We need a servo motor with a holding brake and an encoder, as a catalogue drive for wafer handling robots. The buyers are university clean rooms and small chip labs that keep good robots running, about 500 motors a year. They have a technician but no motor bench. So the encoder, and whatever wears in daily running (rotor and bearings aside), must be changeable with hand tools while the motor stays on the arm. With the covers off you can reach both sides and the rear.

It must give 0.35 N m continuously at 2,900 rpm and 2.8 N m for under a second. The controllers stay as they are: a two-wire DC amplifier, 30.3 V, limited to 35 A; a 24 V brake output that can sag by 10 %; and a 5 V encoder input that wants 800 lines a turn and an index, as differential pairs. With the power cut it must hold 0.9 N m. The shaft sees 70 N sideways, 11 mm from its tip. The bay is 65 mm across and 285 mm long, open on one side for cables, and the arm can carry 2.5 kg. Newer arms have a 48 mm spigot, up to 13 mm long, with three M4 screws at 120 degrees going in radially 9.5 mm behind the motor's front face; the shaft tip sits 10.5 mm inside that face. Older arms have a 25.4 mm socket, 3 mm deep, and six M4 screws on a 38.5 mm circle, in two opposite groups of three at 45 degree steps; there the shaft stands out 30 mm. Both take an 8 mm shaft, 7.5 mm over a flat 22 mm long.

The rooms are at 22 °C. Dust has to stay inside, and no silicone anywhere. Aim for a works cost of 650 euros. We're a small turning and winding shop, and there's money for two production tools, no more.

**Design reasoning**

**What the arm and controller settle**

The continuous point is 0.35 N m × 304 rad/s = 106 W at the shaft. The peak is eight times the continuous torque, so the field must survive 35 A. The 70 N side load acts 25 mm ahead of the front bearing's middle. With the bearings 131.5 mm apart, the front one carries 70 × 156.5 / 131.5 = 83 N.

**Choices along one axis**

| Choice | Taken | Alternative | Why it loses |
|---|---|---|---|
| Motor | Brushed, two wires | Brushless with its own electronics | Needs a 35 A bridge inside the bay, fed from a supply that reverses |
| Field | Ferrite arcs, 90 mm long | Neodymium | Saves length that the 285 mm bay doesn't need, at a higher price |
| Mounting | End shield for older arms, with a screwed-on cup for newer ones | One-piece front | Two motors to stock |
| Brake | Behind the motor | On the output side | Its 25.5 mm would use up most of the 30 mm shaft |
| Encoder | Own bearings, held by a thin tether | Disc on the motor shaft | The sensor gap would have to be set again at every change |

From the front come the adapter, end shield, magnet tube, brush housing, brake under a rear cover, and encoder. The whole is 256.5 mm long on a 57 mm frame.

**Torque from 30.3 V**

The core is 36 mm across and 80 mm long, with 0.5 mm of air to the magnets. Thirteen coils of 16 turns make 416 conductors. With an estimated 1.31 mWb a pole, they give 416 × 0.00131 / 2π = 0.087 N m/A. Half the core length would halve that, and 35 A would then give about 1.5 N m.

- Continuous: (0.35 + 0.025 of losses) / 0.087 = 4.3 A. With 0.6 ohm and 1 V lost on the brushes, the speed is (30.3 − 1 − 2.6) / 0.087 = 307 rad/s, or 2,930 rpm.
- Peak: 35 × 0.087 = 3.0 N m, or about 2.8 after saturation and friction; hot, at 0.080 N m/A, it is nearer 2.6. The magnets then see an estimated 220 kA/m and bear 310. A constant 8 % higher would mend the hot peak, but cut the cold speed to (30.3 − 1 − 2.4) / 0.094 = 286 rad/s, or 2,730 rpm.

The tube returns the flux. Half a pole's flux through its 3.5 × 109 mm wall is 1.7 T; a 3 mm wall would reach 2.0 T. The slots are skewed by half a pitch, which is one of the core's 26 cogging periods.

**Brushes that need no setting**

One keyway in the tube takes both the magnet locator's key and the brush housing's dowel, so the brushes stand on neutral without adjustment. Each 5 × 6.3 mm brush carries 4.3 A / 0.315 cm² = 14 A/cm². A slotted cap on each side of the motor releases brush, spring and terminal.

**Shaft, bearings and clamping**

Two 608 bearings carry the shaft. The rear one is held both ways by shoulders and rings. The front one slides against a wave washer of about 43 N, so length errors and heat can't force the two bearings against each other. At the front bearing the 8 mm shaft sees 70 × 25 / 50.3 = 35 MPa in bending and 2,800 / 100.5 = 28 MPa in torsion.

Two M3 tie bolts pass between the magnets and clamp the tube. At 1,200 N each, the front joint holds 2,400 × 0.15 × 26 mm = 9.4 N m by friction, and about 12 at a friction of 0.19. The peak is 2.8.

**A brake for a sagging rail**

Six springs give 108 N. On two faces at a mean radius of 14.4 mm and a friction of 0.35, that holds 108 × 2 × 0.0144 × 0.35 = 1.09 N m.

The coil has 1,400 turns and takes 0.367 A, which makes 513 ampere-turns cold. At 125 °C on a rail 10 % low, about 330 remain. The air gap is 0.2 mm, and 0.24 at its widest, where lifting takes an estimated 280. To hold that gap without an adjuster, the spacers are kept to 0.02 mm and the pressure plate to 0.01.

**An encoder that comes off alone**

A brass hub in two 6801 bearings slides on the shaft's tail. A 0.3 mm steel tether stops the case from turning but lets it follow the shaft. Notches in the case lead a key to the tether's screws, and a 4 mm hole leads one to the hub's set screw. A reflective sensor reads 800 lines and an index, and a line driver sends them as differential pairs; neither chip is drawn.

**Materials and processes at 500 a year**

The two tools go where they earn most: a die for 80,000 laminations a year, and a mould for the encoder cover, whose notched thin-walled cup would be slow to machine.

| Pieces | Material | Process |
|---|---|---|
| Adapter, end shield, brush housing, encoder mount | Aluminium 6061-T6 | Turned from bar, main seats in one chucking; holes and bays drilled and milled |
| Rear cover | Aluminium 6061-T6 | Turned from tube, slotted |
| Encoder base | Aluminium 6061-T6 | Turned blank, outlines milled |
| Magnet tube | Mild steel S235 | Turned from tube, keyway milled, painted |
| Magnet locator | PA12 | Powder printed |
| Tie bolts | Steel 23MnB4 | Headed, thread rolled, zinc plated |
| Shaft | Stainless 420 | Turned, knurled, ground |
| Laminations, 160 | M400-50A | Stamped |
| End insulators | Phenolic laminate | Laser-cut |
| Brush sleeves, caps, lead guard | Phenolic laminate | Turned, milled |
| Brush guides, encoder hub | Brass C360 | Turned; guides broached |
| Brush terminals | Brass C260 | Laser-cut, bent |
| Brake body | Steel 11SMnPb30 | Turned, milled, nickel plated |
| Brake plates | Mild steel S235 | Laser-cut, ground, nickel plated |
| Brake hub, spacers | Stainless 303 | Hub sawn from hexagon; spacers turned |
| Brush and brake springs | Stainless 304; spring steel | Coiled |
| Tether | Stainless 301 | Laser-cut, bent |
| Encoder board | FR4 | Etched, placed |
| Encoder cover | PC-ABS V0 | Moulded |

Bearings, magnets, brushes, commutator, friction disc, coil, code disc, screws and plugs are bought. One spacer serves both the brake and the encoder board.

**Leads**

Each motor lead fills its own hole in a chloroprene bush, which keeps brush dust in, and a tie behind the bush takes the pull. The rear cover has an open slot that slides over the brake leads' grommet, so the brake can be changed with its plug on. The encoder's cores have a 70 mm loop, so its plug mates before the cover closes.

**Assembly and service**

1. Build the armature on its shaft, and fit brush holders, leads and rear bearing to the brush housing.
2. Push in the armature, slide the tube with its magnets over it, and add end shield, tie bolts and brushes.
3. Stack the brake, then fit rear cover, encoder mount and the finished encoder. The adapter follows, then labels and plugs.

Before any service, let the motor cool and unplug the motor leads; before the brake is opened or taken off, also prop the arm so that it can't drop. To change an encoder, power the brake open, turn the shaft until the hub's screw faces its hole, and let the brake close again. Then loosen the screw, and take out the two tether screws.

**Check against the brief**

| Target | Verdict |
|---|---|
| 0.35 N m at 2,900 rpm | 2,930 rpm calculated; cooling falls short; speed, which rests on the estimated flux, and temperature to be tested |
| 2.8 N m peak at 35 A | About 2.8 estimated cold, but missed hot, at about 2.6; to be tested. Question to the buyer: is 2.6 enough from a hot motor? |
| Hold 0.9 N m | Met by calculation, 1.09; lining friction and the hub's set screws to be tested |
| 24 V less 10 % | About 330 ampere-turns against 280 when new; with worn linings, at 0.30 mm, it may take up to 280 × 0.30 / 0.24 = 350, so not shown. Thicker coil wire or a smaller wear limit must be settled before release; to be tested |
| 800 lines, index, 5 V pairs | Disc and wiring provide for them; sensor and line driver still to be chosen and drawn, signals to be tested |
| 70 N on the shaft | Met: √(35² + 3 × 28²) = 60 MPa with peak torsion, or 180 with a notch factor of 3, against a fatigue limit of about 250 for annealed 420; the front 608 carries 83 N and is rated for about 1,370 static |
| 65 × 285 mm bay | Met before the heat path is added: within a 58.2 mm circle at the brake grommet, 256.5 long; the encoder cable's boot stands out on the open side |
| 2.5 kg | Estimated at 2.1 to 2.3 without the heat path; to be weighed with it |
| Both arm mountings, shaft | Met: 48 mm bore 14 deep, three M4 at 9.5 mm; 25.37 mm pilot 2.5 long, six M4 on 38.5 mm; 7.99 mm shaft, 7.5 over its 22 mm flat |
| Brushes and encoder changed on the arm | Met by layout |
| No silicone | None specified; bearing grease, varnish and adhesives to be checked |
| Dust kept in | Not shown: the gap round the shaft's tail needs a seal or labyrinth, which isn't in the model yet; to be tested with it |
| Two production tools | Met: one die, one mould |
| 650 euros | Not costed; ferrite, turned housings and the shared spacer serve it, but bought parts and shop hours must still be added up |

Heat is the main doubt. At working temperature the motor loses about 30 W and the brake coil up to 9. Shedding that from 0.039 m² of bare body at 10 W/m²K would take a rise of 100 K, so the arm must draw off a good share. Before release, a heat path from the magnet tube to the arm must be added, free of silicone and within the 65 mm bay and the 2.5 kg. Still to be worked out are how much heat the front mounting already carries, how warm each arm runs, and which metal near the tube the path can bear on in both; its section and joints follow from that. The model still lacks this heat path.

There are no rubbing seals, only close spigots, grommets and bearing shields, and behind the brake the shaft's tail leaves through an open gap of about 0.2 mm. The brake has no wear adjuster: its linings may lose 0.06 mm, which emergency stops use up. While held, the shaft can rock about 0.7 degrees each way in the disc's hexagon.

design.py (build123d, millimetres) builds the pieces and their assembly, and ends with product, the parts list, where each made piece names the folder of its shop programs. Its other words: bodies: what moves as one, the first standing still; joins: how the copies of a body hold; joints: a tree, each at 0 in the pose drawn; after: joints that move first; flexible: thin and springy; stops: copies that meet at the end of a range; springs: their two ends; cables: drawn only; order: each copy with the way it comes from, and how far; show: about six seconds of the product at work; stands: false if it is held, hung or bolted down; mounted: what a wall, door or bench holds; part_of: the larger machine; in_place: wound, tied or threaded where it sits; yearly: how many are made in a year; spec: the ratings, loads, sizes and flows of such a product; lead: screwed in along its way; drives: what moves each axis; tolerances: datums, sizes and fits that matter, by piece. Part 1 of 3:

FILE: design.py
"""Brushed DC servo motor of a wafer handling robot, 57 mm frame, with holding brake and encoder."""

from math import cos, radians, sin, sqrt, tan

from build123d import *


# Round pieces are built about their own z, which points to the motor's rear (+x) once placed.
# Angles about the motor's axis run from the far side (0) over the top (90) to the near side (180).
# A turned contour is a list of (diameter, z) or (diameter, z, chamfer), from front to rear.
# All steel screws are set with threadlocker.

# Frame
FRAME_D = 57
AXIS_Z = FRAME_D / 2
ADAPTER_L, NECK_L, TUBE_L, HOUSING_L, COVER_L, ENCODER_GAP = 40.5, 6.5, 109, 24, 39, 11
X_SHIELD = ADAPTER_L
X_TUBE = X_SHIELD + NECK_L
X_HOUSING = X_TUBE + TUBE_L
X_COVER = X_HOUSING + HOUSING_L
X_REAR = X_COVER + COVER_L
X_ENCODER = X_REAR + ENCODER_GAP
LEAD_IN, EDGE = 0.5, 0.3
SPIGOT_PLAY, SLIP_PLAY, BEARING_GRIP, KNURL_GRIP, RUBBER_GRIP, BOND_LINE = 0.03, 0.02, 0.006, 0.08, 0.2, 0.05
CLEARANCE_HOLE = {2: 2.4, 3: 3.4, 4: 4.5}
PITCH = {2: 0.4, 2.5: 0.45, 3: 0.5, 4: 0.7}
COUNTERBORE_D = 6

# Bearings: bore, outside, width, outside of the inner ring
MAIN_BORE, MAIN_D, MAIN_W, MAIN_RING_D = 8, 22, 7, 12.5  # 608
THIN_BORE, THIN_D, THIN_W, THIN_RING_D = 12, 21, 5, 14.9  # 6801
MAIN_BALLS, THIN_BALLS = {"count": 7, "d": 4, "circle": 15}, {"count": 12, "d": 2.4, "circle": 16.5}
FRONT_SEAT_D, REAR_SEAT_D, THIN_SEAT_D = MAIN_D + 0.015, MAIN_D + 0.005, THIN_D + SLIP_PLAY  # G6, sliding; H6; bonded
# 43 N/mm: 43 N once the rotor has taken up 0.2 of end play, and 24 to 52 N with four lengths at 0.05 and both bearings' widths.
WAVE_D, WAVE_BORE, WAVE_T, WAVE_ROOM, WAVE_SQUEEZE = 21.7, 17.3, 0.3, 1.5, 1.2
BORE_RING_D, BORE_RING_T, BORE_GROOVE_W = 23, 1, 1.1  # DIN 472, 22 x 1
SHAFT_RING_D, SHAFT_RING_T, SHAFT_GROOVE_W = 7.6, 0.8, 0.9  # DIN 471, 8 x 0.8

# Adapter
ADAPTER_D, NOSE_D, NOSE_L, NECK_D, ADAPTER_BEVEL = 56, 55.4, 6, 53, 1.7
REGISTER_D, REGISTER_L, CUP_D, CUP_FLOOR = 48, 14, 46.5, 6  # takes the robot's spigot and coupling
PILOT_D, PILOT_L, MOUNT_PCD = 25.4, 2.5, 38.5
MOUNT_ANGLES, SPARE_ANGLES = (45, 135, 225, 315), (0, 180)
LOCK_Z, LOCK_ANGLES, LOCK_SINK_D = 9.5, (0, 120, 240), 4.6
ADAPTER_OUT = [(NOSE_D, 0, EDGE), (NOSE_D, NOSE_L), (ADAPTER_D, NOSE_L + EDGE),
               (ADAPTER_D, ADAPTER_L - ADAPTER_BEVEL), (NECK_D, ADAPTER_L)]
ADAPTER_IN = [(REGISTER_D, 0, LEAD_IN), (REGISTER_D, REGISTER_L), (CUP_D, REGISTER_L), (CUP_D, ADAPTER_L - CUP_FLOOR),
              (PILOT_D, ADAPTER_L - CUP_FLOOR, EDGE), (PILOT_D, ADAPTER_L, LEAD_IN)]

# Magnet tube and magnets. One keyway in the tube's rear land takes the key of the locator, which sets the magnets,
# and the dowel of the brush housing: the brushes stand within a degree of neutral.
TUBE_BORE, LAND_BORE, LAND_L, SPIGOT_L = 50, 48.5, 7, 3
MAGNET_BORE, MAGNET_L, MAGNET_ARC = 37, 90, 130
KEY_ANGLE, DOWEL_R, DOWEL_D, DOWEL_L, DOWEL_DEPTH = 315, 25.8, 2.5, 8, 4.5
DOWEL_GRIP, DOWEL_DRILL_D, DOWEL_ROOM = 0.02, 2.35, 0.6
KEYWAY_W, KEYWAY_R = DOWEL_D + 0.05, 27.3
LOCATOR_BORE, LOCATOR_T, LOCATOR_LUG_L, LOCATOR_KEY_L, LOCATOR_KEY_R, PRINT_PLAY = 39, 2, 8, 3, 22, 0.25
TUBE_OUT = [(FRAME_D, 0, EDGE), (FRAME_D, TUBE_L, EDGE)]
TUBE_IN = [(TUBE_BORE, 0, LEAD_IN), (TUBE_BORE, TUBE_L - LAND_L), (LAND_BORE, TUBE_L - LAND_L), (LAND_BORE, TUBE_L, LEAD_IN)]
X_LOCATOR = X_HOUSING - LAND_L - LOCATOR_T

# End shield
SPIGOT_D = TUBE_BORE - SPIGOT_PLAY
SHIELD_L = NECK_L + SPIGOT_L
POCKET_Z, SHAFT_HOLE = 1, 9
# Two bolts at 1200 N hold 12 N m by friction on the tube's ends, four times the stall torque.
TIE_R, TIE_ANGLES, TIE_L, TIE_SEAT = 21.5, (90, 270), 118, 2.5  # the tie bolts pass between the magnets
TIE_WIRE_D, TIE_HEAD_D, TIE_HEAD_L, TIE_ROLLED_L, TIE_SLOT = 2.7, 5, 1.8, 16, 0.8
SHIELD_OUT = [(PILOT_D - SPIGOT_PLAY, -PILOT_L, LEAD_IN), (PILOT_D - SPIGOT_PLAY, 0), (NECK_D, 0, EDGE),
              (NECK_D, NECK_L), (SPIGOT_D, NECK_L), (SPIGOT_D, SHIELD_L, LEAD_IN)]
SHIELD_IN = [(SHAFT_HOLE, -PILOT_L), (SHAFT_HOLE, POCKET_Z), (FRONT_SEAT_D, POCKET_Z), (FRONT_SEAT_D, SHIELD_L, LEAD_IN)]
X_FRONT_BEARING = X_SHIELD + POCKET_Z + WAVE_ROOM

# Brush housing
HOUSING_D, BRUSH_Z, BRUSH_ANGLES = 56.6, 8, (180, 0)
CAVITY_D, CAVITY_Z, SEAT_Z, SEAT_LIP_D = 38, 14.5, 18.5, 19
GUARD_D, GUARD_BORE, GUARD_FLANGE_D, GUARD_FLANGE_T, GUARD_Z, GUARD_SEAT_Z, GUARD_SLOT_W = 27, 24, 34.5, 1.5, 1.7, 16.5, 7.5
COVER_BORE, COVER_SPIGOT_L, BRAKE_RECESS_D, BRAKE_RECESS_L = 50.5, 5, 45.2, 1
HOUSING_END = HOUSING_L + COVER_SPIGOT_L
BRAKE_FACE_Z = HOUSING_END - BRAKE_RECESS_L
LEAD_ANGLE, LEAD_Z = 62, 6.5
BAY_W, BAY_R, BAY_CORNER = 14, 22.5, 2.5  # room for the lead bush's flange and the tie behind it
BUSH_D, BUSH_FLANGE_D, BUSH_FLANGE_T, BUSH_HOLE_R = 7, 9, 1, 1.3
EARTH_R, EARTH_ANGLE, EARTH_BAY_W, LUG_T, LUG_TURN = 17.3, 140, 8, 0.8, 110
TIE_THREAD_L, SMALL_THREAD_L, DRILL_PAST = 9.5, 5.5, 1.5
LAND_SPIGOT_D, GUARD_SEAT_D = LAND_BORE - 2 * SPIGOT_PLAY, GUARD_D + BOND_LINE
HOUSING_OUT = [(LAND_SPIGOT_D, -SPIGOT_L, LEAD_IN), (LAND_SPIGOT_D, 0), (HOUSING_D, 0), (HOUSING_D, HOUSING_L, EDGE),
               (COVER_BORE - 2 * SPIGOT_PLAY, HOUSING_L), (COVER_BORE - 2 * SPIGOT_PLAY, HOUSING_END, LEAD_IN)]
HOUSING_IN = [(CAVITY_D, -SPIGOT_L, LEAD_IN), (CAVITY_D, CAVITY_Z), (GUARD_SEAT_D, CAVITY_Z, EDGE), (GUARD_SEAT_D, GUARD_SEAT_Z),
              (SEAT_LIP_D, GUARD_SEAT_Z), (SEAT_LIP_D, SEAT_Z), (REAR_SEAT_D, SEAT_Z), (REAR_SEAT_D, BRAKE_FACE_Z, EDGE),
              (BRAKE_RECESS_D, BRAKE_FACE_Z), (BRAKE_RECESS_D, HOUSING_END, EDGE)]
GUARD_L = GUARD_SEAT_Z - GUARD_Z
GUARD_OUT = [(GUARD_FLANGE_D, 0), (GUARD_FLANGE_D, GUARD_FLANGE_T), (GUARD_D, GUARD_FLANGE_T), (GUARD_D, GUARD_L, EDGE)]
GUARD_IN = [(GUARD_BORE, 0, EDGE), (GUARD_BORE, GUARD_L)]
X_BRUSH = X_HOUSING + BRUSH_Z
X_REAR_BEARING = X_HOUSING + SEAT_Z
X_RINGS = X_REAR_BEARING + MAIN_W

# Armature
SLOTS, CORE_D, CORE_BORE, LAMINATION_T, LAMINATIONS = 13, 36, 11, 0.5, 160
TOOTH_W, SLOT_ROOT_R, SLOT_TOP_R, SLOT_NECK_R, SLOT_MOUTH, SLOT_CORNER = 2.4, 9.3, 16.2, 17.1, 1.8, 0.5
INSULATOR_T, LINER_T, LINER_CUFF, END_TURN_L, END_TURN_D, END_TURN_BORE = 1, 0.18, 0.5, 11, 34, 13
CORE_L = LAMINATIONS * LAMINATION_T
X_CORE = X_LOCATOR - (MAGNET_L + CORE_L) / 2
SKEW, LINER_PLAY = 360 / SLOTS / 2, 0.04  # the core is twisted by one of its 26 cogging periods
FRONT_TUBE_L = 10.5  # an insulating tube covers the shaft under each head of end turns
COMMUTATOR_D, COMMUTATOR_BORE, TRACK_L, BAR_ROOT_D, BAR_GAP, RISER_D, RISER_L = 22, 10, 14, 17, 0.5, 25, 2
COMMUTATOR_GRIP = 0.03  # over the ground crests of a knurl; more would crack its moulded core
X_COMMUTATOR = X_BRUSH - TRACK_L / 2 - RISER_L
BAND_L, BAND_T = 2.5, 0.8

# Brush gear, by its distances from the motor's axis. The coil ends run to bars a quarter turn from their slots,
# so the brushes stand on the middles of the poles. A set screw on the sleeve's flat and the guide's oblong shank keep each brush along the bars.
SLEEVE_D, CAP_D, CAP_SLOT_L, CAP_SLOT_W, CAP_SLOT_DEPTH, CAP_TURN = 14, 10, 6.5, 1.2, 1.2, 96
CAP_L, CAP_PITCH, CAP_THREAD_L, CAP_CORE_D = 3, 0.75, 4.5, 9.3  # three turns bear 1800 N and carry 150
SLEEVE_NOSE_D, SLEEVE_NOSE_HOLE, SLEEVE_IN_R, SLEEVE_STEP_R = 11.8, 12, 17.5, 19.8
SLEEVE_FLAT, SLEEVE_FLAT_R, HOLDER_SCREW_R, HOLDER_THREAD_L = 6.3, 24, 21.5, 5
GUIDE_W, GUIDE_T, GUIDE_CORNER, GUIDE_FLANGE_D, GUIDE_FLANGE_L, GUIDE_IN_R = 8.4, 7, 2.6, 9, 3, 12
BRUSH_W, BRUSH_T, BRUSH_L, BRUSH_NECK_D, BRUSH_NECK_L, BRUSH_PLAY, BRUSH_CORNER = 6.3, 5, 8, 3.3, 2, 0.08, 0.7  # IEC 60136
TERMINAL_D, TERMINAL_W, TERMINAL_T, BRAID_HOLE = 8.6, 4, 0.46, 1.6
EAR_SPAN, EAR_W, EAR_L = BRUSH_W - 0.2, 3, CAP_L + 1  # the terminal's ears are in the brush way before the cap's thread bites
CLIP_R, CLIP_W, CLIP_T, CLIP_GAP, CLIP_GRIP, CLIP_BARREL, CLIP_LEAN = 15.1, 2.5, 0.4, 1.5, 0.05, 3, 22
SLEEVE_TOP_R = HOUSING_D / 2
CAP_R = SLEEVE_TOP_R - CAP_L
TERMINAL_R = CAP_R - TERMINAL_T
GUIDE_SEAT_R = TERMINAL_R - GUIDE_FLANGE_L
BRUSH_BACK_R = COMMUTATOR_D / 2 + BRUSH_L
SLEEVE_L, GUIDE_L = SLEEVE_TOP_R - SLEEVE_IN_R, TERMINAL_R - GUIDE_IN_R
SLEEVE_OUT = [(SLEEVE_NOSE_D, 0, EDGE), (SLEEVE_NOSE_D, SLEEVE_STEP_R - SLEEVE_IN_R),
              (SLEEVE_D - BOND_LINE, SLEEVE_STEP_R - SLEEVE_IN_R, EDGE), (SLEEVE_D - BOND_LINE, SLEEVE_L, EDGE)]
SLEEVE_IN = [(GUIDE_T, 0), (GUIDE_T, GUIDE_SEAT_R - SLEEVE_IN_R), (CAP_CORE_D, GUIDE_SEAT_R - SLEEVE_IN_R),
             (CAP_CORE_D, SLEEVE_L - CAP_THREAD_L), (CAP_D, SLEEVE_L - CAP_THREAD_L), (CAP_D, SLEEVE_L)]
CLIP_WAY = Vector(0, cos(radians(CLIP_LEAN)), -sin(radians(CLIP_LEAN)))
CLIP_MOUTH = Plane(Vector(0, GUIDE_T / 2 + CLIP_T) + CLIP_WAY * CLIP_BARREL, x_dir=(1, 0, 0), z_dir=CLIP_WAY)
CAP_OUT = [(CAP_D, 0, LEAD_IN), (CAP_D, CAP_L, EDGE)]
BRUSH_SPRING = {"wire": 0.35, "outer": 4.2, "active_coils": 8, "free_length": 12, "fitted_length": TERMINAL_R - BRUSH_BACK_R}

# Brake: 108 N of springs on two faces at a mean radius of 14.4 and a friction of 0.35 hold 1.1 N m, three times the rated torque.
# Spacers are held to 0.02, disc and plate to 0.01, so a new gap is 0.24 at the widest, and takes 280 ampere-turns to lift.
# The coil gives 515 cold, and 330 at 125 C on a rail 10 % low, which lift the plate over 0.30. The brake closes at rest;
# the 0.06 that its linings may lose are several thousand emergency stops from full speed
BRAKE_D, BRAKE_L, BRAKE_GAP, BRAKE_SCREW_R = 45, 25.5, 0.2, 19.5
SPRING_ANGLES = [LEAD_ANGLE + 15 + 60 * k for k in range(6)]
BRAKE_SCREW_ANGLES = [angle + 30 for angle in SPRING_ANGLES[::2]]
BODY_THREAD_ANGLES = [angle - 30 for angle in SPRING_ANGLES[::2]]
END_PLATE_T, END_PLATE_BORE, PRESSURE_PLATE_T, PLATE_NOTCH_W = 2.5, 18, 2.5, 5.4
DISC_D, DISC_T, LINING_BORE, LINING_T = 33, 3.5, 24, 0.3
SPACER_D, SPACER_BORE, SPACER_L = 5, 3.2, DISC_T + PRESSURE_PLATE_T + BRAKE_GAP
SPACER_BAND, PRESSURE_PLATE_BAND = 0.02, 0.01
BODY_L = BRAKE_L - END_PLATE_T - SPACER_L
COIL_BORE, COIL_D, COIL_DEPTH, COIL_PLAY, COIL_LEAD_Z = 21, 33, 14.2, 0.3, 8.5
COIL_SLOT_W, COIL_SLOT_L = 4, 10.7  # open to the pole face: the coil's nose slides down it with the leads
SPRING_POCKET_D, SPRING_POCKET_L = 4, 9
BRAKE_SPRING = {"wire": 0.6, "outer": 3.6, "active_coils": 9, "free_length": 12.5, "fitted_length": SPRING_POCKET_L + BRAKE_GAP}
HEX_AF, HEX_L, HEX_PLAY, HEX_END_ROOM, TAIL_D = 9 / 16 * IN, 5.5, 0.1, 0.7, IN / 4
HEX_SCREW_ANGLE, JAM_SCREW_TURN, JAM_SCREW_L = 90, 120, 3
BODY_OUT = [(BRAKE_D, 0, EDGE), (BRAKE_D, BODY_L, LEAD_IN)]
BODY_IN = [(SHAFT_HOLE, 0), (SHAFT_HOLE, BODY_L)]
HEX_IN = [(TAIL_D, 0, EDGE), (TAIL_D, HEX_L, EDGE)]
X_BRAKE = X_HOUSING + BRAKE_FACE_Z
X_DISC = X_BRAKE + END_PLATE_T
X_PRESSURE_PLATE = X_DISC + DISC_T
X_BODY = X_DISC + SPACER_L
X_HEX = X_PRESSURE_PLATE - HEX_END_ROOM - HEX_L
X_BRAKE_LEADS = X_BODY + COIL_LEAD_Z

# Rear cover and encoder mount. The cover's slot is open to its front end, and slides over the grommet on the brake's finished leads.
X_MOUNT = X_BRAKE + BRAKE_L
MOUNT_L = X_REAR - X_MOUNT
X_COVER_SCREW, COVER_SCREW_ANGLES, SET_SCREW_L = X_REAR - 6, (102, 282), 4
MOUNT_D, MOUNT_SCREW_SEAT, HEAD_POCKET_D, HEAD_POCKET_L = COVER_BORE - 2 * SPIGOT_PLAY, 5.5, 6.5, 3.5
MOUNT_BORE = 6.8  # catches the shaft's tail before a push on the encoder can bend it
MOUNT_GROOVE_D, MOUNT_GROOVE_W = HOUSING_D - 2 * SET_SCREW_L, 3.15
GROMMET_W, GROMMET_LIP_W, GROMMET_LIP_T = 5.5, 7.5, 0.8
COVER_OUT = [(HOUSING_D, 0, EDGE), (HOUSING_D, COVER_L, EDGE)]
COVER_IN = [(COVER_BORE, 0, LEAD_IN), (COVER_BORE, COVER_L, EDGE)]
MOUNT_OUT = [(MOUNT_D, 0, LEAD_IN), (MOUNT_D, MOUNT_L, EDGE)]
MOUNT_IN = [(MOUNT_BORE, 0, LEAD_IN), (MOUNT_BORE, MOUNT_L)]

# Encoder: its own x runs through the notches, its own y through the lugs
ENCODER_D, ENCODER_ANGLE, FLANGE_T, CASE_L, CASE_EDGE_R = 48, 144, 1.5, 25, 0.6
NOTCH_FLOOR_R, NOTCH_W, NOTCH_FLARE, NOTCH_TIP_R, NOTCH_BEAD_R = 19, 9, 15, 1.2, 2
NOTCH_ROOT_R = 1.3  # a little over the cutter's radius
FLUTE_ANGLE, FLUTE_DEPTH = -23.5, 0.3
BOSS_D, BOSS_L, LUG_D, LUG_R, LUG_BLEND_R, ACCESS_D, ACCESS_Z = 29, 7, 5, 15.5, 1.3, 4, -3.3
CASE_SCREW_Z, CASE_SCREW_HEAD_D, CASE_SCREW_L, LUG_ANGLES = 4.3, 3.8, 6, (90, 270)
CASE_WALL, CASE_DRAFT, CASE_PLAY, BASE_TOP, BASE_LIP_D = 1.5, 0.5, 0.15, 9.5, 18.5
CASE_CORNER_R, CASE_ROOT_R = 0.7, 0.4
GATE_POCKET_W, GATE_POCKET_L, GATE_POCKET_DEPTH, GATE_POCKET_DRAFT = 5, 3, 0.7, 15  # in the cover's rim, on the floor of the far notch
GATE_R = NOTCH_FLOOR_R - CASE_WALL / 2
LUG_PROUD = 0.5  # the tether lies on the lugs alone, and flexes both ways between them
BASE_SEAT_Z = BASE_TOP - 2 * THIN_W
BASE_IN = [(BASE_LIP_D, -BOSS_L), (BASE_LIP_D, BASE_SEAT_Z), (THIN_SEAT_D, BASE_SEAT_Z), (THIN_SEAT_D, BASE_TOP, EDGE)]
X_CASE = X_ENCODER + FLANGE_T
X_CABLE, CABLE_ANGLE, CABLE_D, CABLE_HOLE = X_ENCODER + 19.3, 90, 4.6, 6.5
HUB_NOSE_L, HUB_COLLAR_D, HUB_COLLAR_L, CODE_SEAT_L, HUB_SCREW_D, HUB_SCREW_L = 6, 14.5, 3.6, 1.5, 2.5, 3
CODE_D, CODE_BORE, CODE_T, CODE_TRACK_R = 27, 10, 0.6, 10.9  # 800 lines at 297 an inch and an index mark, 1 under the sensor
HUB_COLLAR_Z = HUB_NOSE_L + 2 * THIN_W
CODE_Z = HUB_COLLAR_Z + HUB_COLLAR_L
HUB_L = CODE_Z + CODE_SEAT_L
HUB_OUT = [(THIN_BORE + BEARING_GRIP, 0, EDGE), (THIN_BORE + BEARING_GRIP, HUB_COLLAR_Z), (HUB_COLLAR_D, HUB_COLLAR_Z),
           (HUB_COLLAR_D, CODE_Z), (CODE_BORE - BOND_LINE, CODE_Z), (CODE_BORE - BOND_LINE, HUB_L, EDGE)]
HUB_IN = [(TAIL_D, 0, EDGE), (TAIL_D, HUB_L)]
X_HUB = X_ENCODER + BASE_SEAT_Z - HUB_NOSE_L
X_HUB_SCREW = X_ENCODER + ACCESS_Z

# Tether
TETHER_T, TETHER_BEND_R, TETHER_BORE, TETHER_W, TETHER_EAR_D = 0.3, 1.2, 21, 9, 6.5
TETHER_LEG_R, TETHER_SCREW_R, TETHER_END_R, TETHER_CORNER = 17, 22, 25, 1.5
TETHER_RISE = ENCODER_GAP - BOSS_L

# Encoder board
BOARD_D, BOARD_BORE, BOARD_T, BOARD_EAR_D, BOARD_HOLE, BOARD_BLEND_R = 33, 5, 1.6, 8, 3.2, 1
BOARD_SCREW_R, BOARD_SCREW_ANGLES = 17.8, (25, 205)
SOCKET_R, SOCKET_W, SOCKET_DEPTH, SOCKET_H = 8, 13.25, 4.05, 4.25  # JST GH, eight ways
SOCKET_PITCH, BOARD_TURN = 1.25, 180  # the socket faces away from the cable's entry
X_BOARD = X_ENCODER + BASE_TOP + SPACER_L

# Shaft, from its front end
OUTPUT_L, OUTPUT_FLAT_L, FLAT_DEPTH, SCREW_FLAT_L, COLLAR_D = 30, 22, 0.5, 5, 12
X_SHAFT = X_SHIELD - OUTPUT_L
SHAFT_L = X_ENCODER + 6 - X_SHAFT
FRONT_JOURNAL_Z = X_FRONT_BEARING - 1 - X_SHAFT
CORE_SEAT_Z = X_FRONT_BEARING + MAIN_W - X_SHAFT
CORE_Z = X_CORE - X_SHAFT
KNURL_L = 8  # the core slides on its ground pilot and is bonded there; only its last sheets are pressed on the knurl
KNURL_Z = CORE_Z + CORE_L - KNURL_L
COLLAR_Z = CORE_Z + CORE_L + INSULATOR_T
COMMUTATOR_SEAT_Z = X_COMMUTATOR - X_SHAFT
REAR_JOURNAL_Z = X_REAR_BEARING - X_SHAFT
TAIL_Z = X_HEX - X_SHAFT
OUTPUT_D, JOURNAL_D, CORE_SEAT_D = MAIN_BORE - 0.01, MAIN_BORE + BEARING_GRIP, CORE_BORE + KNURL_GRIP
CORE_PILOT_D, COMMUTATOR_SEAT_D, TAIL_SEAT_D = CORE_BORE - BOND_LINE, COMMUTATOR_BORE + COMMUTATOR_GRIP, TAIL_D - SLIP_PLAY
COMMUTATOR_PILOT_D, COMMUTATOR_PILOT_Z = COMMUTATOR_BORE - 0.05, COMMUTATOR_SEAT_Z + TRACK_L
TAIL_FLAT_R = TAIL_D / 2 - FLAT_DEPTH
SHAFT_OUT = [(OUTPUT_D, 0, LEAD_IN), (OUTPUT_D, FRONT_JOURNAL_Z), (JOURNAL_D, FRONT_JOURNAL_Z), (JOURNAL_D, CORE_SEAT_Z),
             (CORE_PILOT_D, CORE_SEAT_Z, EDGE), (CORE_PILOT_D, KNURL_Z - LEAD_IN), (CORE_SEAT_D, KNURL_Z),
             (CORE_SEAT_D, COLLAR_Z), (COLLAR_D, COLLAR_Z), (COLLAR_D, COMMUTATOR_SEAT_Z, EDGE),
             (COMMUTATOR_SEAT_D, COMMUTATOR_SEAT_Z), (COMMUTATOR_SEAT_D, COMMUTATOR_PILOT_Z), (COMMUTATOR_PILOT_D, COMMUTATOR_PILOT_Z + LEAD_IN),
             (COMMUTATOR_PILOT_D, REAR_JOURNAL_Z, EDGE), (JOURNAL_D, REAR_JOURNAL_Z),
             (JOURNAL_D, TAIL_Z, EDGE), (TAIL_SEAT_D, TAIL_Z), (TAIL_SEAT_D, SHAFT_L, LEAD_IN)]
SHAFT_FLATS = [(MAIN_BORE / 2 - FLAT_DEPTH, OUTPUT_FLAT_L / 2, OUTPUT_FLAT_L),  # height over the axis, middle, length
               (TAIL_FLAT_R, TAIL_Z + HEX_L / 2 + LEAD_IN, SCREW_FLAT_L),
               (TAIL_FLAT_R, X_HUB_SCREW - X_SHAFT, SCREW_FLAT_L)]

# Harness, tied up over the motor. A plug's plane lies in its mating face; sizes are width, height, length.
POWER_LEAD_D, EARTH_LEAD_D, BRAKE_LEAD_D = 2, 1.6, 1.4
BRAID_D, CABLE_CORE_D, LUG_L, LUG_BARREL_D, BOARD_PLUG_L = 1.4, 0.8, 7.5, 3.2, 5.7
BOOT_BEND_R, BOOT_LEAN, BOOT_SEAT = 18, 40, CASE_WALL + 0.7
SHRINK_WALL, SHRINK_MOUTH, PLUG_BOOT_L, BREAKOUT_D, BREAKOUT_L = 0.6, 4.6, 26, 7, 22
TIE_STRAP_W, TIE_STRAP_T, TIE_HEAD, TIE_BITE, LEAD_BUNDLE = 2.5, 0.8, 4, 0.8, (6.6, 4)
RELIEF_R = ENCODER_D / 2 - BOOT_SEAT - GROMMET_LIP_T - TIE_HEAD / 2
LEAD_RELIEF_R = BAY_R - BUSH_FLANGE_T - TIE_HEAD / 2
MOTOR_PLUG_SIZE, MOTOR_PLUG_PITCH = (19, 8, 16), 6
BRAKE_PLUG_SIZE, BRAKE_PLUG_PITCH = (12, 6.5, 14), 5
ENCODER_PLUG_SIZE, ENCODER_PLUG_PITCH = (16, 7, 14), 3
MOTOR_PLUG = Plane((152.5, 3, 65.5), x_dir=(1, -7, 0), z_dir=(-7, -1, -2.1))
BRAKE_PLUG = Plane((164.5, -15, 72), x_dir=(3, -4.8, -3), z_dir=(-2, -1, -0.4))
ENCODER_PLUG = Plane((204, -5, 69.5), x_dir=(2, -1.2, 2.8), z_dir=(-3, -5, 0))
BREAKOUT = Plane((214.5, 7, 77), x_dir=(0, 1, 0), z_dir=(-1, 0, -2.2))
# The leads inside the brush housing, between guard and wall, by z, radius and angle
RED_INSIDE = [(7.3, 15.2, 140), (6, 15.2, 112), (5.4, 15, 93)]
BLACK_INSIDE = [(7.6, 15.3, 40)]
GREEN_INSIDE = [(12.2, 16.4, 104), (8.3, 15.8, 76)]
# Diameter, colour, way inside, angle of its hole in the lead bush, and way in the plug
MOTOR_LEADS = [(POWER_LEAD_D, "red plastic", RED_INSIDE, 150, -1), (POWER_LEAD_D, "black plastic", BLACK_INSIDE, 270, 1),
               (EARTH_LEAD_D, "#1f3a30 plastic", GREEN_INSIDE, 30, 0)]
# The encoder cable's jacket ends behind its tie. Its cores lie in a loop of 70 over the board, by x, y and z from the axis
# at the cable's entry, so that the plug is mated while the cover is held 30 off
CORE_LOOP = [(0.8, -8, -18), (2.8, -14.5, -10), (3.7, -9, -2.5), (3.7, 3, -2), (3.2, 8, 4), (1.8, 2.5, 10.5), (0.3, 0, 15.5)]
CORE_COLOURS = ("red", "black", "green", "brown", "grey", "white", "yellow", "orange")  # 5 V, 0 V, A, /A, /B, B, Z, /Z
MOTOR_ROUTE = [(165, 17, 59.5), (171.5, 18.5, 64), (181, 23, 65), (191.5, 20.5, 73.5), (192.5, 13.5, 75.5), (184, 7.5, 75)]
BRAKE_ROUTE = [(202, 15.5, 60), (200.5, 15.5, 68), (193, 14.5, 70.5), (185, 11.5, 67.5), (175, 8, 61), (168, 9.5, 59),
               (163.5, 15, 62.5), (171, 24, 68), (186.5, 27, 75.5), (196, 13.5, 77.5), (193, 7, 79)]
# The encoder cable is coiled for shipping, tighter than the three diameters' radius that it is laid with in the robot.
ENCODER_ROUTE = [(241, 5, 71), (236, 8.5, 75), (213.5, -8, 72), (210, -13, 67.5), (214, -21, 60.5), (226, -21, 57.5),
                 (239.5, -2, 61), (239, 7, 67.5), (234, 25.5, 72), (226, 27, 77.5), (216, 9, 80.5)]

# Labels, left blank: start along the motor, length, first angle, arc
LABEL_T = 0.1
MOTOR_LABEL_X, MOTOR_LABEL_L, MOTOR_LABEL_ANGLE, MOTOR_LABEL_ARC = X_TUBE + 1, 25.5, 101, 100
CASE_LABEL_Z, CASE_LABEL_L, CASE_LABEL_ANGLE, CASE_LABEL_ARC = 6.3, 16.7, 222, 120

STANDING = (Align.CENTER, Align.CENTER, Align.MIN)
HANGING = (Align.CENTER, Align.CENTER, Align.MAX)


def polar(radius, angle):
    return radius * cos(radians(angle)), radius * sin(radians(angle))


def circle_of(radius, angles):
    return [polar(radius, angle) for angle in angles]


def chamfered(contour):
    """A turned contour as (radius, z) points, with its chamfers worked out."""
    corners, points = [Vector(d / 2, z) for d, z, *_ in contour], []
    for k, (_, _, *size) in enumerate(contour):
        here = corners[k]
        if not size:
            points.append(here)
            continue
        for neighbour in (corners[k - 1], corners[(k + 1) % len(corners)]):
            points.append(here + (neighbour - here).normalized() * size[0])
    return [(point.X, point.Y) for point in points]


def section_points(outside, inside=None):
    """The closed half section of a turned piece: rearward along the outside, forward along the bore."""
    inside = inside or [(0, outside[0][1]), (0, outside[-1][1])]
    return chamfered(outside + inside[::-1])


def half_section(outside, inside=None):
    with BuildSketch(Plane.XZ) as section:
        with BuildLine():
            Polyline(section_points(outside, inside), close=True)
        make_face()
    return section.sketch


def ring(outside, bore, z=0):
    with BuildSketch(Plane.XY.offset(z)) as outline:
        Circle(outside / 2)
        Circle(bore / 2, mode=Mode.SUBTRACT)
    return outline.sketch


def radial(radius, angle, z):
    """A plane on a round piece's side: its z points outward and its x along the piece."""
    return Plane((*polar(radius, angle), z), x_dir=(0, 0, 1), z_dir=(*polar(1, angle), 0))


def on_face(radius, angles, z, facing=1):
    """Planes on a bolt circle of an end face that looks rearward (1) or forward (-1)."""
    return [Plane((x, y, z), x_dir=(1, 0, 0), z_dir=(0, 0, facing)) for x, y in circle_of(radius, angles)]


def bay(width, reach, corner, angle, z):
    """The outline of a round-cornered notch that runs out from the axis."""
    with BuildSketch(Plane.XY.offset(z)) as outline:
        Rectangle(reach - corner, width, rotation=angle, align=(Align.MIN, Align.CENTER))
        with Locations(polar(reach - corner, angle)):
            if 2 * corner < width:
                SlotOverall(width, 2 * corner, rotation=angle + 90)
            else:
                Circle(corner)
    return outline.sketch


def blind_thread(size, depth):
    """The room of a blind tapped hole under z = 0, with its core hole and drill point."""
    core, floor = size - PITCH[size], -depth - DRILL_PAST
    with BuildPart() as hole:
        revolve(half_section([(0.01, floor - 0.3 * core), (core, floor), (core, -depth), (size, -depth), (size, 0)]), Axis.Z)
    return hole.part


# ---------------------------------------------------------------- frame

def make_adapter():
    with BuildPart() as adapter:
        revolve(half_section(ADAPTER_OUT, ADAPTER_IN), Axis.Z)
        with Locations(*on_face(MOUNT_PCD / 2, MOUNT_ANGLES, ADAPTER_L)):
            Hole(CLEARANCE_HOLE[4] / 2, CUP_FLOOR)
        with Locations(*[radial(ADAPTER_D / 2, angle, LOCK_Z) for angle in LOCK_ANGLES]):
            CounterSinkHole(4 / 2, LOCK_SINK_D / 2, ADAPTER_D - REGISTER_D, 90)
    return adapter.part


def make_end_shield():
    with BuildPart() as shield:
        revolve(half_section(SHIELD_OUT, SHIELD_IN), Axis.Z)
        with Locations(*circle_of(MOUNT_PCD / 2, MOUNT_ANGLES + SPARE_ANGLES)):
            Hole(4 / 2)
        with Locations(*on_face(TIE_R, TIE_ANGLES, 0, -1)):
            CounterBoreHole(CLEARANCE_HOLE[3] / 2, COUNTERBORE_D / 2, TIE_SEAT)
    return shield.part


def make_magnet_tube():
    with BuildPart() as tube:
        revolve(half_section(TUBE_OUT, TUBE_IN), Axis.Z)
        extrude(bay(KEYWAY_W, KEYWAY_R, KEYWAY_W / 2, KEY_ANGLE, TUBE_L - LAND_L), LAND_L, mode=Mode.SUBTRACT)
    return tube.part


def make_magnet_locator():
    """It lies on the tube's land, keyed to it; the magnets slide in between its two lugs until they stand on its ring."""
    outside, half_gap = TUBE_BORE - PRINT_PLAY, radians(90 - MAGNET_ARC / 2)
    with BuildPart() as locator:
        with BuildSketch():
            with PolarLocations(PRINT_PLAY / 2 / sin(half_gap), 2, TIE_ANGLES[0]):
                Polygon((0, 0), (FRAME_D, -FRAME_D * tan(half_gap)), (FRAME_D, FRAME_D * tan(half_gap)), align=None)
            add(ring(outside, LOCATOR_BORE), mode=Mode.INTERSECT)
        extrude(amount=-LOCATOR_LUG_L)
        chamfer(locator.faces().group_by(Axis.Z)[0].edges().filter_by(GeomType.LINE), 2 * LEAD_IN)
        revolve(half_section([(outside, 0), (outside, LOCATOR_T, EDGE)], [(LOCATOR_BORE, 0), (LOCATOR_BORE, LOCATOR_T)]), Axis.Z)
        with BuildSketch(Plane.XY.offset(LOCATOR_T)):
            with PolarLocations(LOCATOR_KEY_R, 1, KEY_ANGLE):
                Rectangle(FRAME_D, KEYWAY_W - PRINT_PLAY, align=(Align.MIN, Align.CENTER))
            Circle(outside / 2, mode=Mode.INTERSECT)
        extrude(amount=LOCATOR_KEY_L)
        way = CLEARANCE_HOLE[3] + PRINT_PLAY
        for angle in TIE_ANGLES:
            extrude(bay(way, TIE_R + way / 2, way / 2, angle, LOCATOR_T), -LOCATOR_T - LOCATOR_LUG_L, mode=Mode.SUBTRACT)
    return locator.part


def make_magnet():
    back = TUBE_BORE - 2 * BOND_LINE
    section = half_section([(back, 0, LEAD_IN), (back, MAGNET_L, LEAD_IN)], [(MAGNET_BORE, 0, LEAD_IN), (MAGNET_BORE, MAGNET_L, LEAD_IN)])
    with BuildPart() as magnet:
        revolve(section, Axis.Z, MAGNET_ARC)
    return magnet.part


def make_tie_bolt():
    with BuildPart() as bolt:
        Cylinder(TIE_HEAD_D / 2, TIE_HEAD_L, align=STANDING)
        Cylinder(TIE_WIRE_D / 2, TIE_L, align=HANGING)
        with Locations((0, 0, -TIE_L)):
            Cylinder(3 / 2, TIE_ROLLED_L, align=STANDING)
        with Locations((0, 0, TIE_HEAD_L)):
            Box(2 * TIE_HEAD_D, TIE_SLOT, TIE_SLOT, align=HANGING, mode=Mode.SUBTRACT)
    return bolt.part


def make_brush_housing():
    with BuildPart() as housing:
        revolve(half_section(HOUSING_OUT, HOUSING_IN), Axis.Z)
        extrude(ring(BORE_RING_D, SEAT_LIP_D, SEAT_Z + MAIN_W), BORE_GROOVE_W, mode=Mode.SUBTRACT)
        with Locations(*[radial(SLEEVE_TOP_R, angle, BRUSH_Z) for angle in BRUSH_ANGLES]):
            CounterBoreHole(SLEEVE_NOSE_HOLE / 2, SLEEVE_D / 2, SLEEVE_TOP_R - SLEEVE_STEP_R, SLEEVE_TOP_R / 2)
        with Locations(*on_face(HOLDER_SCREW_R, BRUSH_ANGLES, -SPIGOT_L, -1)):
            add(blind_thread(3, HOLDER_THREAD_L), mode=Mode.SUBTRACT)
        extrude(bay(BAY_W, BAY_R, BAY_CORNER, LEAD_ANGLE, -SPIGOT_L), SPIGOT_L + CAVITY_Z, mode=Mode.SUBTRACT)
        extrude(bay(EARTH_BAY_W, EARTH_R + EARTH_BAY_W / 2, EARTH_BAY_W / 2, EARTH_ANGLE, -SPIGOT_L), SPIGOT_L + CAVITY_Z, mode=Mode.SUBTRACT)
        with Locations(radial(SLEEVE_TOP_R, LEAD_ANGLE, LEAD_Z)):
            Hole(BUSH_D / 2, SLEEVE_TOP_R / 2)
        with Locations(*on_face(DOWEL_R, [KEY_ANGLE], 0, -1)):
            Hole((DOWEL_D - DOWEL_GRIP) / 2, DOWEL_DEPTH)
            Hole(DOWEL_DRILL_D / 2, DOWEL_DEPTH + DOWEL_ROOM)
        with Locations(*on_face(TIE_R, TIE_ANGLES, -SPIGOT_L, -1)):
            add(blind_thread(3, TIE_THREAD_L), mode=Mode.SUBTRACT)
        with Locations(polar(EARTH_R, EARTH_ANGLE)):
            Hole(3 / 2)
        with Locations(*on_face(BRAKE_SCREW_R, BRAKE_SCREW_ANGLES, BRAKE_FACE_Z)):
            add(blind_thread(3, SMALL_THREAD_L), mode=Mode.SUBTRACT)
    return housing.part


def make_lead_guard():
    """It keeps the leads off the commutator, and the clips on their guides."""
    with BuildPart() as guard:
        revolve(half_section(GUARD_OUT, GUARD_IN), Axis.Z)
        with Locations((0, 0, GUARD_FLANGE_T)):
            Box(GUARD_FLANGE_D, GUARD_SLOT_W, GUARD_L, align=STANDING, mode=Mode.SUBTRACT)
    return guard.part


def lead_slot(width):
    """The rear cover's slot, seen from outside; the brake's leads stand in its round end."""
    with BuildSketch(radial(0, LEAD_ANGLE, 0)) as slot:
        SlotCenterToCenter(2 * (X_BRAKE_LEADS - X_COVER), width)
    return slot.sketch


def make_rear_cover():
    with BuildPart() as cover:
        revolve(half_section(COVER_OUT, COVER_IN), Axis.Z)
        with Locations(*[radial(HOUSING_D / 2, angle, X_COVER_SCREW - X_COVER) for angle in COVER_SCREW_ANGLES]):
            Hole(3 / 2, HOUSING_D - COVER_BORE)
        extrude(lead_slot(GROMMET_W), HOUSING_D, mode=Mode.SUBTRACT)
    return cover.part


def make_encoder_mount():
    with BuildPart() as mount:
        revolve(half_section(MOUNT_OUT, MOUNT_IN), Axis.Z)
        extrude(ring(COVER_BORE, MOUNT_GROOVE_D, X_COVER_SCREW - X_MOUNT), MOUNT_GROOVE_W / 2, both=True, mode=Mode.SUBTRACT)
        with Locations(*on_face(BRAKE_SCREW_R, BRAKE_SCREW_ANGLES, 0, -1)):
            Hole(HEAD_POCKET_D / 2, HEAD_POCKET_L)
        with Locations(*on_face(BRAKE_SCREW_R, BODY_THREAD_ANGLES, MOUNT_L)):
            CounterBoreHole(CLEARANCE_HOLE[3] / 2, COUNTERBORE_D / 2, MOUNT_L - MOUNT_SCREW_SEAT, MOUNT_L)
        with Locations(*on_face(TETHER_SCREW_R, (ENCODER_ANGLE, ENCODER_ANGLE + 180), MOUNT_L)):
            add(blind_thread(3, SMALL_THREAD_L), mode=Mode.SUBTRACT)
    return mount.part


# ---------------------------------------------------------------- armature

def make_shaft():
    with BuildPart() as shaft:
        revolve(half_section(SHAFT_OUT), Axis.Z)
        extrude(ring(COLLAR_D, SHAFT_RING_D, X_RINGS - X_SHAFT), SHAFT_GROOVE_W, mode=Mode.SUBTRACT)
        for height, middle, length in SHAFT_FLATS:
            with Locations((height, 0, middle)):
                Box(2 * FLAT_DEPTH, MAIN_BORE, length, align=(Align.MIN, Align.CENTER, Align.CENTER), mode=Mode.SUBTRACT)
    return shaft.part


def slot_corners(mouth=False):
    """A winding slot on +x, between teeth with parallel flanks."""
    half = radians(180 / SLOTS)
    side = [(r, r * tan(half) - TOOTH_W / 2 / cos(half)) for r in (SLOT_ROOT_R, SLOT_TOP_R)] + [(SLOT_NECK_R, SLOT_MOUTH / 2)]
    if mouth:
        side.append((CORE_D / 2 + LAMINATION_T, SLOT_MOUTH / 2))
    return [(x, -y) for x, y in side] + side[::-1]


def slot_outline(inset=0.0, mouth=False):
    with BuildSketch() as slot:
        Polygon(*slot_corners(mouth), align=None)
        fillet(slot.vertices().filter_by_position(Axis.X, 0, SLOT_TOP_R), SLOT_CORNER)
        if inset:
            offset(amount=-inset, kind=Kind.INTERSECTION)
    return slot.sketch


def core_outline(bore):
    slot = slot_outline(mouth=True)
    with BuildSketch() as outline:
        Circle(CORE_D / 2)
        Circle(bore / 2, mode=Mode.SUBTRACT)
        with PolarLocations(0, SLOTS):
            add(slot, mode=Mode.SUBTRACT)
    return outline.sketch


def make_lamination():
    with BuildPart() as lamination:
        extrude(core_outline(CORE_BORE), LAMINATION_T)
    return lamination.part


def make_end_insulator():
    with BuildPart() as insulator:
        extrude(core_outline(CORE_BORE + 0.2), INSULATOR_T)
    return insulator.part


def skew_at(z):
    """How far the slots have turned at z from the core's front."""
    return SKEW * (z / CORE_L - 0.5)


def skewed_slot(inset):
    """The room of one slot, from cuff to cuff."""
    cuff, outline = INSULATOR_T + LINER_CUFF, slot_outline(inset)
    with BuildPart() as slot:
        for z in (-cuff, CORE_L / 2, CORE_L + cuff):
            with BuildSketch(Plane.XY.offset(z)):
                add(outline, rotation=skew_at(z))
        loft()
    return slot.part


def make_slot_liner():
    # An open channel whose edges are folded over the finished coils, drawn shut
    with BuildPart() as liner:
        add(skewed_slot(LINER_PLAY))
        add(skewed_slot(LINER_PLAY + LINER_T), mode=Mode.SUBTRACT)
    return liner.part


def make_front_shaft_tube():
    with BuildPart() as tube:
        extrude(ring(END_TURN_BORE, CORE_PILOT_D + BOND_LINE), FRONT_TUBE_L)
    return tube.part


def make_rear_shaft_tube():
    with BuildPart() as tube:
        extrude(ring(END_TURN_BORE, COLLAR_D + 2 * BOND_LINE), COMMUTATOR_SEAT_Z - COLLAR_Z)
    return tube.part


def make_winding():
    """Thirteen lap coils of 16 turns as one body: slot bundles, end turns, and the coil ends that run to the risers."""
    cuff, risers = INSULATOR_T + LINER_CUFF, X_COMMUTATOR - X_CORE
    neck = RISER_D / 2 - BAND_T
    bundle = skewed_slot(LINER_PLAY + LINER_T + SLIP_PLAY)
    with BuildPart() as winding:
        with PolarLocations(0, SLOTS):
            add(bundle)
        with BuildSketch(Plane.XZ) as front:
            with Locations((END_TURN_BORE / 2, -END_TURN_L)):
                Rectangle((END_TURN_D - END_TURN_BORE) / 2, END_TURN_L - cuff, align=Align.MIN)
            fillet(front.vertices().group_by(Axis.Y)[0].sort_by(Axis.X)[-1], 8)
        revolve(axis=Axis.Z)
        with BuildSketch(Plane.XZ):
            with BuildLine():
                crown = TangentArc((END_TURN_D / 2, CORE_L + cuff), (neck, risers - BAND_L), tangent=(0, 1))
                Polyline(crown @ 1, (neck, risers), (BAR_ROOT_D / 2 + 1, risers), (END_TURN_BORE / 2, risers - 2 * BAND_L),
                         (END_TURN_BORE / 2, CORE_L + cuff), crown @ 0)
            make_face()
        revolve(axis=Axis.Z)
    return winding.part


def make_banding():
    with BuildPart() as band:
        extrude(ring(RISER_D, RISER_D - 2 * BAND_T), BAND_L)
    return band.part


def make_commutator_core():
    length = RISER_L + TRACK_L
    with BuildPart() as core:
        revolve(half_section([(BAR_ROOT_D, 0), (BAR_ROOT_D, length)], [(COMMUTATOR_BORE, 0, LEAD_IN), (COMMUTATOR_BORE, length)]), Axis.Z)
    return core.part


def make_commutator_bar():
    length = RISER_L + TRACK_L
    outside = [(RISER_D, 0), (RISER_D, RISER_L, EDGE), (COMMUTATOR_D, RISER_L), (COMMUTATOR_D, length, EDGE)]
    with BuildPart() as bar:
        revolve(half_section(outside, [(BAR_ROOT_D, 0), (BAR_ROOT_D, length)]), Axis.Z, 360 / SLOTS)
        with PolarLocations(0, SLOTS):
            Box(RISER_D, BAR_GAP, length, align=(Align.MIN, Align.CENTER, Align.MIN), mode=Mode.SUBTRACT)
    return bar.part


# ---------------------------------------------------------------- brush gear

def guide_outline(grow=0.0):
    with BuildSketch() as outline:
        RectangleRounded(GUIDE_W + 2 * grow, GUIDE_T + 2 * grow, GUIDE_CORNER + grow)
    return outline.sketch


def make_brush_sleeve():
    with BuildPart() as sleeve:
        revolve(half_section(SLEEVE_OUT, SLEEVE_IN), Axis.Z)
        extrude(guide_outline(BOND_LINE), SLEEVE_L, mode=Mode.SUBTRACT)
        with Locations((-SLEEVE_FLAT, 0)):
            Box(SLEEVE_D, SLEEVE_D, SLEEVE_FLAT_R - SLEEVE_IN_R, align=(Align.MAX, Align.CENTER, Align.MIN), mode=Mode.SUBTRACT)
    return sleeve.part


def make_brush_guide():
    with BuildPart() as guide:
        extrude(guide_outline(), GUIDE_L - GUIDE_FLANGE_L)
        chamfer(guide.edges().group_by(Axis.Z)[0], EDGE)
        with Locations((0, 0, GUIDE_L)):
            Cylinder(GUIDE_FLANGE_D / 2, GUIDE_FLANGE_L, align=HANGING)
        with BuildSketch():
            RectangleRounded(BRUSH_W, BRUSH_T, BRUSH_CORNER)
        extrude(amount=GUIDE_L, mode=Mode.SUBTRACT)
    return guide.part


def make_brush():
    with BuildPart() as brush:
        with BuildSketch(Plane.XY.offset(BRUSH_L)) as section:
            Rectangle(BRUSH_W - BRUSH_PLAY, BRUSH_T - BRUSH_PLAY)
            chamfer(section.vertices(), BRUSH_CORNER)
        extrude(amount=-BRUSH_L - 1)
        with Locations((0, 0, -COMMUTATOR_D / 2)):
            Cylinder(COMMUTATOR_D / 2, TRACK_L, rotation=(0, 90, 0), mode=Mode.SUBTRACT)
        with Locations((0, 0, BRUSH_L)):
            Cylinder(BRUSH_NECK_D / 2, BRUSH_NECK_L, align=STANDING)
    return brush.part


def coil_spring(sizes):
    with BuildPart() as spring:
        extrude(ring(sizes["outer"], sizes["outer"] - 2 * sizes["wire"]), sizes["fitted_length"])
    return spring.part


def make_brush_spring():
    return coil_spring(BRUSH_SPRING)


def terminal_outline(span):
    """The terminal's plate and two ears; with their unfolded span, its flat blank."""
    with BuildSketch() as outline:
        Circle(TERMINAL_D / 2)
        Rectangle(TERMINAL_W, 2 * TERMINAL_D, mode=Mode.INTERSECT)
        ears = Rectangle(span, EAR_W)
        chamfer(ears.vertices(), LEAD_IN)
        Circle(BRAID_HOLE / 2, mode=Mode.SUBTRACT)
    return outline.sketch

def make_brush_terminal():
    ear, top = (EAR_SPAN - TERMINAL_T) / 2, TERMINAL_T / 2
    with BuildPart() as terminal:
        with BuildSketch(Plane.XZ):
            with BuildLine():
                FilletPolyline((-ear, -EAR_L - 1), (-ear, top), (ear, top), (ear, -EAR_L - 1), radius=1.5 * TERMINAL_T)
                offset(amount=TERMINAL_T / 2)
            make_face()
        extrude(amount=TERMINAL_D, both=True)
        extrude(terminal_outline(2 * EAR_SPAN), EAR_L, both=True, mode=Mode.INTERSECT)
        chamfer(terminal.edges().filter_by(Axis.X).group_by(Axis.Z)[0], LEAD_IN)
    return terminal.part


def make_brush_clip():
    """A slit spring collar, crimped on its lead and pushed over the guide's inner end; it is drawn as tight as it grips."""
    with BuildPart() as clip:
        extrude(guide_outline(CLIP_T), CLIP_W / 2, both=True)
        with BuildSketch(CLIP_MOUTH):
            RectangleRounded(CLIP_BARREL, CLIP_BARREL, 1.2)
        extrude(amount=-CLIP_BARREL - 1)
        with Locations(CLIP_MOUTH):
            Hole(POWER_LEAD_D / 2, CLIP_BARREL - 1)
        extrude(guide_outline(-CLIP_GRIP), CLIP_BARREL, both=True, mode=Mode.SUBTRACT)
        Box(CLIP_GAP, GUIDE_T, CLIP_W, align=(Align.CENTER, Align.MAX, Align.CENTER), mode=Mode.SUBTRACT)
    return clip.part


def make_brush_cap():
    with BuildPart() as cap:
        revolve(half_section(CAP_OUT), Axis.Z)
        with BuildSketch(Plane.XY.offset(CAP_L)):
            SlotOverall(CAP_SLOT_L, CAP_SLOT_W)
        extrude(amount=-CAP_SLOT_DEPTH, mode=Mode.SUBTRACT)
    return cap.part


# ---------------------------------------------------------------- brake

def make_brake_end_plate():
    with BuildPart() as plate:
        extrude(ring(BRAKE_D, END_PLATE_BORE), END_PLATE_T)
        with Locations(*circle_of(BRAKE_SCREW_R, BRAKE_SCREW_ANGLES)):
            Hole(CLEARANCE_HOLE[3] / 2)
    return plate.part


def make_brake_pressure_plate():
    with BuildPart() as plate:
        extrude(ring(BRAKE_D, SHAFT_HOLE), PRESSURE_PLATE_T)
        with BuildSketch():
            with PolarLocations(BRAKE_D / 2, len(BRAKE_SCREW_ANGLES), BRAKE_SCREW_ANGLES[0]):
                SlotCenterToCenter(BRAKE_D - 2 * BRAKE_SCREW_R, PLATE_NOTCH_W)
        extrude(amount=PRESSURE_PLATE_T, mode=Mode.SUBTRACT)
    return plate.part


def make_brake_body():
    with BuildPart() as body:
        revolve(half_section(BODY_OUT, BODY_IN), Axis.Z)
        extrude(ring(COIL_D, COIL_BORE), COIL_DEPTH, mode=Mode.SUBTRACT)
        with Locations(*circle_of(BRAKE_SCREW_R, BRAKE_SCREW_ANGLES)):
            Hole(CLEARANCE_HOLE[3] / 2)
        with Locations(*on_face(BRAKE_SCREW_R, SPRING_ANGLES, 0, -1)):
            Hole(SPRING_POCKET_D / 2, SPRING_POCKET_L)
        with PolarLocations((COIL_D + COIL_BORE) / 4, 1, LEAD_ANGLE):
            Box(BRAKE_D / 2, COIL_SLOT_W, COIL_SLOT_L, align=(Align.MIN, Align.CENTER, Align.MIN), mode=Mode.SUBTRACT)
        with Locations(*on_face(BRAKE_SCREW_R, BODY_THREAD_ANGLES, BODY_L)):
            add(blind_thread(3, SMALL_THREAD_L), mode=Mode.SUBTRACT)
    return body.part


def make_brake_coil():
    """Its leads are moulded into a nose, which stands in the slot of the outer pole."""
    nose = COIL_SLOT_W - COIL_PLAY
    with BuildPart() as coil:
        extrude(ring(COIL_D - COIL_PLAY, COIL_BORE + COIL_PLAY), COIL_DEPTH - LEAD_IN)
        with Locations(radial(BRAKE_D / 2, LEAD_ANGLE, COIL_LEAD_Z - LEAD_IN)):
            Box(nose, nose, (BRAKE_D - COIL_D) / 2 + 1, align=HANGING)
    return coil.part


def make_brake_spring():
    return coil_spring(BRAKE_SPRING)


def make_friction_disc():
    with BuildPart() as disc:
        with BuildSketch():
            Circle(DISC_D / 2)
            RegularPolygon((HEX_AF + HEX_PLAY) / 2, 6, major_radius=False, mode=Mode.SUBTRACT)
        extrude(amount=DISC_T)
        with Locations((0, 0, 0), (0, 0, DISC_T)):
            Cylinder(LINING_BORE / 2, 2 * LINING_T, mode=Mode.SUBTRACT)
    return disc.part


def make_brake_hub():
    with BuildPart() as hub:
        with BuildSketch():
            RegularPolygon(HEX_AF / 2, 6, major_radius=False)
            Circle(TAIL_D / 2, mode=Mode.SUBTRACT)
        extrude(amount=HEX_L)
        chamfer(hub.edges().filter_by(GeomType.CIRCLE), EDGE)
        with Locations(*[radial(HEX_AF / 2, HEX_SCREW_ANGLE + turn, HEX_L / 2) for turn in (0, JAM_SCREW_TURN)]):
            Hole(3 / 2, HEX_AF / 2)
    return hub.part


def make_spacer():
    with BuildPart() as spacer:
        extrude(ring(SPACER_D, SPACER_BORE), SPACER_L)
    return spacer.part


# ---------------------------------------------------------------- encoder

def encoder_outline(inset=0.0):
    """The encoder seen from behind, with the two notches that lead a key to the tether's screws."""
    rim, floor, flare = ENCODER_D / 2 - inset, NOTCH_FLOOR_R - inset, radians(NOTCH_FLARE)
    flank = [(x, NOTCH_W / 2 + inset / cos(flare) + (x - NOTCH_FLOOR_R) * tan(flare)) for x in (BOSS_D / 2, ENCODER_D / 2 + 1)]
    with BuildSketch() as notches:
        with PolarLocations(0, 2):
            Polygon(*[(x, -y) for x, y in flank], *flank[::-1], align=None)
        Circle(floor, mode=Mode.SUBTRACT)
    with BuildSketch() as outline:
        Circle(rim)
        add(notches.sketch, mode=Mode.SUBTRACT)

        def corners(radius):
            return [v for v in outline.vertices() if abs(Vector(v).length - radius) < 0.01 and abs(v.Y) > 1]

        fillet(corners(floor), NOTCH_ROOT_R + inset)
        fillet([v for v in corners(rim) if v.X * v.Y > 0], CASE_CORNER_R if inset else NOTCH_TIP_R)
        fillet([v for v in corners(rim) if v.X * v.Y < 0], CASE_CORNER_R if inset else NOTCH_BEAD_R)
        if not inset:
            with PolarLocations(rim + NOTCH_ROOT_R - FLUTE_DEPTH, 2, FLUTE_ANGLE):
                flutes = Circle(NOTCH_ROOT_R, mode=Mode.SUBTRACT)
            fillet([v for v in corners(rim) if flutes.distance_to(v) < 0.01], NOTCH_TIP_R)
    return outline.sketch


def eared_disc(diameter, ear_d, ear_r, angle, blend):
    """A disc with two opposite round ears that blend into its rim."""
    with BuildSketch() as outline:
        Circle(diameter / 2)
        SlotCenterToCenter(2 * ear_r, ear_d, rotation=angle)
        across = Vector(polar(1, angle + 90))
        fillet([v for v in outline.vertices() if abs(Vector(v).length - diameter / 2) < 0.01
                and abs(abs(Vector(v).dot(across)) - ear_d / 2) < 0.01], blend)
    return outline.sketch


def boss_outline():
    return eared_disc(BOSS_D, LUG_D, LUG_R, LUG_ANGLES[0], LUG_BLEND_R)


def make_encoder_base():
    inset = CASE_WALL + CASE_PLAY
    with BuildPart() as base:
        extrude(encoder_outline(), FLANGE_T)
        extrude(encoder_outline(inset), BASE_TOP)
        extrude(boss_outline(), -BOSS_L)
        with Locations((0, 0, -BOSS_L)):
            Box(ENCODER_D, 2 * LUG_R - LUG_D, LUG_PROUD, align=STANDING, mode=Mode.SUBTRACT)
        with Locations((0, 0, BASE_TOP)):
            Hole(BASE_LIP_D / 2)
            CounterSinkHole(THIN_SEAT_D / 2, THIN_SEAT_D / 2 + EDGE, BASE_TOP - BASE_SEAT_Z, 90)
        with Locations(radial(BOSS_D / 2, 0, ACCESS_Z)):
            Hole(ACCESS_D / 2, BOSS_D / 2)
        with Locations(*on_face(LUG_R, LUG_ANGLES, -BOSS_L, -1), *[radial(ENCODER_D / 2 - inset, a, CASE_SCREW_Z) for a in LUG_ANGLES]):
            add(blind_thread(2, SMALL_THREAD_L), mode=Mode.SUBTRACT)
        with Locations(*on_face(BOARD_SCREW_R, [a - ENCODER_ANGLE for a in BOARD_SCREW_ANGLES], BASE_TOP)):
            add(blind_thread(3, SMALL_THREAD_L), mode=Mode.SUBTRACT)
    return base.part


def encoder_cover_skin():
    with BuildPart() as skin:
        extrude(encoder_outline(), CASE_L)
        draft(skin.faces().filter_by(Axis.Z, reverse=True), Plane.XY, CASE_DRAFT)
        fillet(skin.edges().group_by(Axis.Z)[-1], CASE_EDGE_R)
    return skin.part
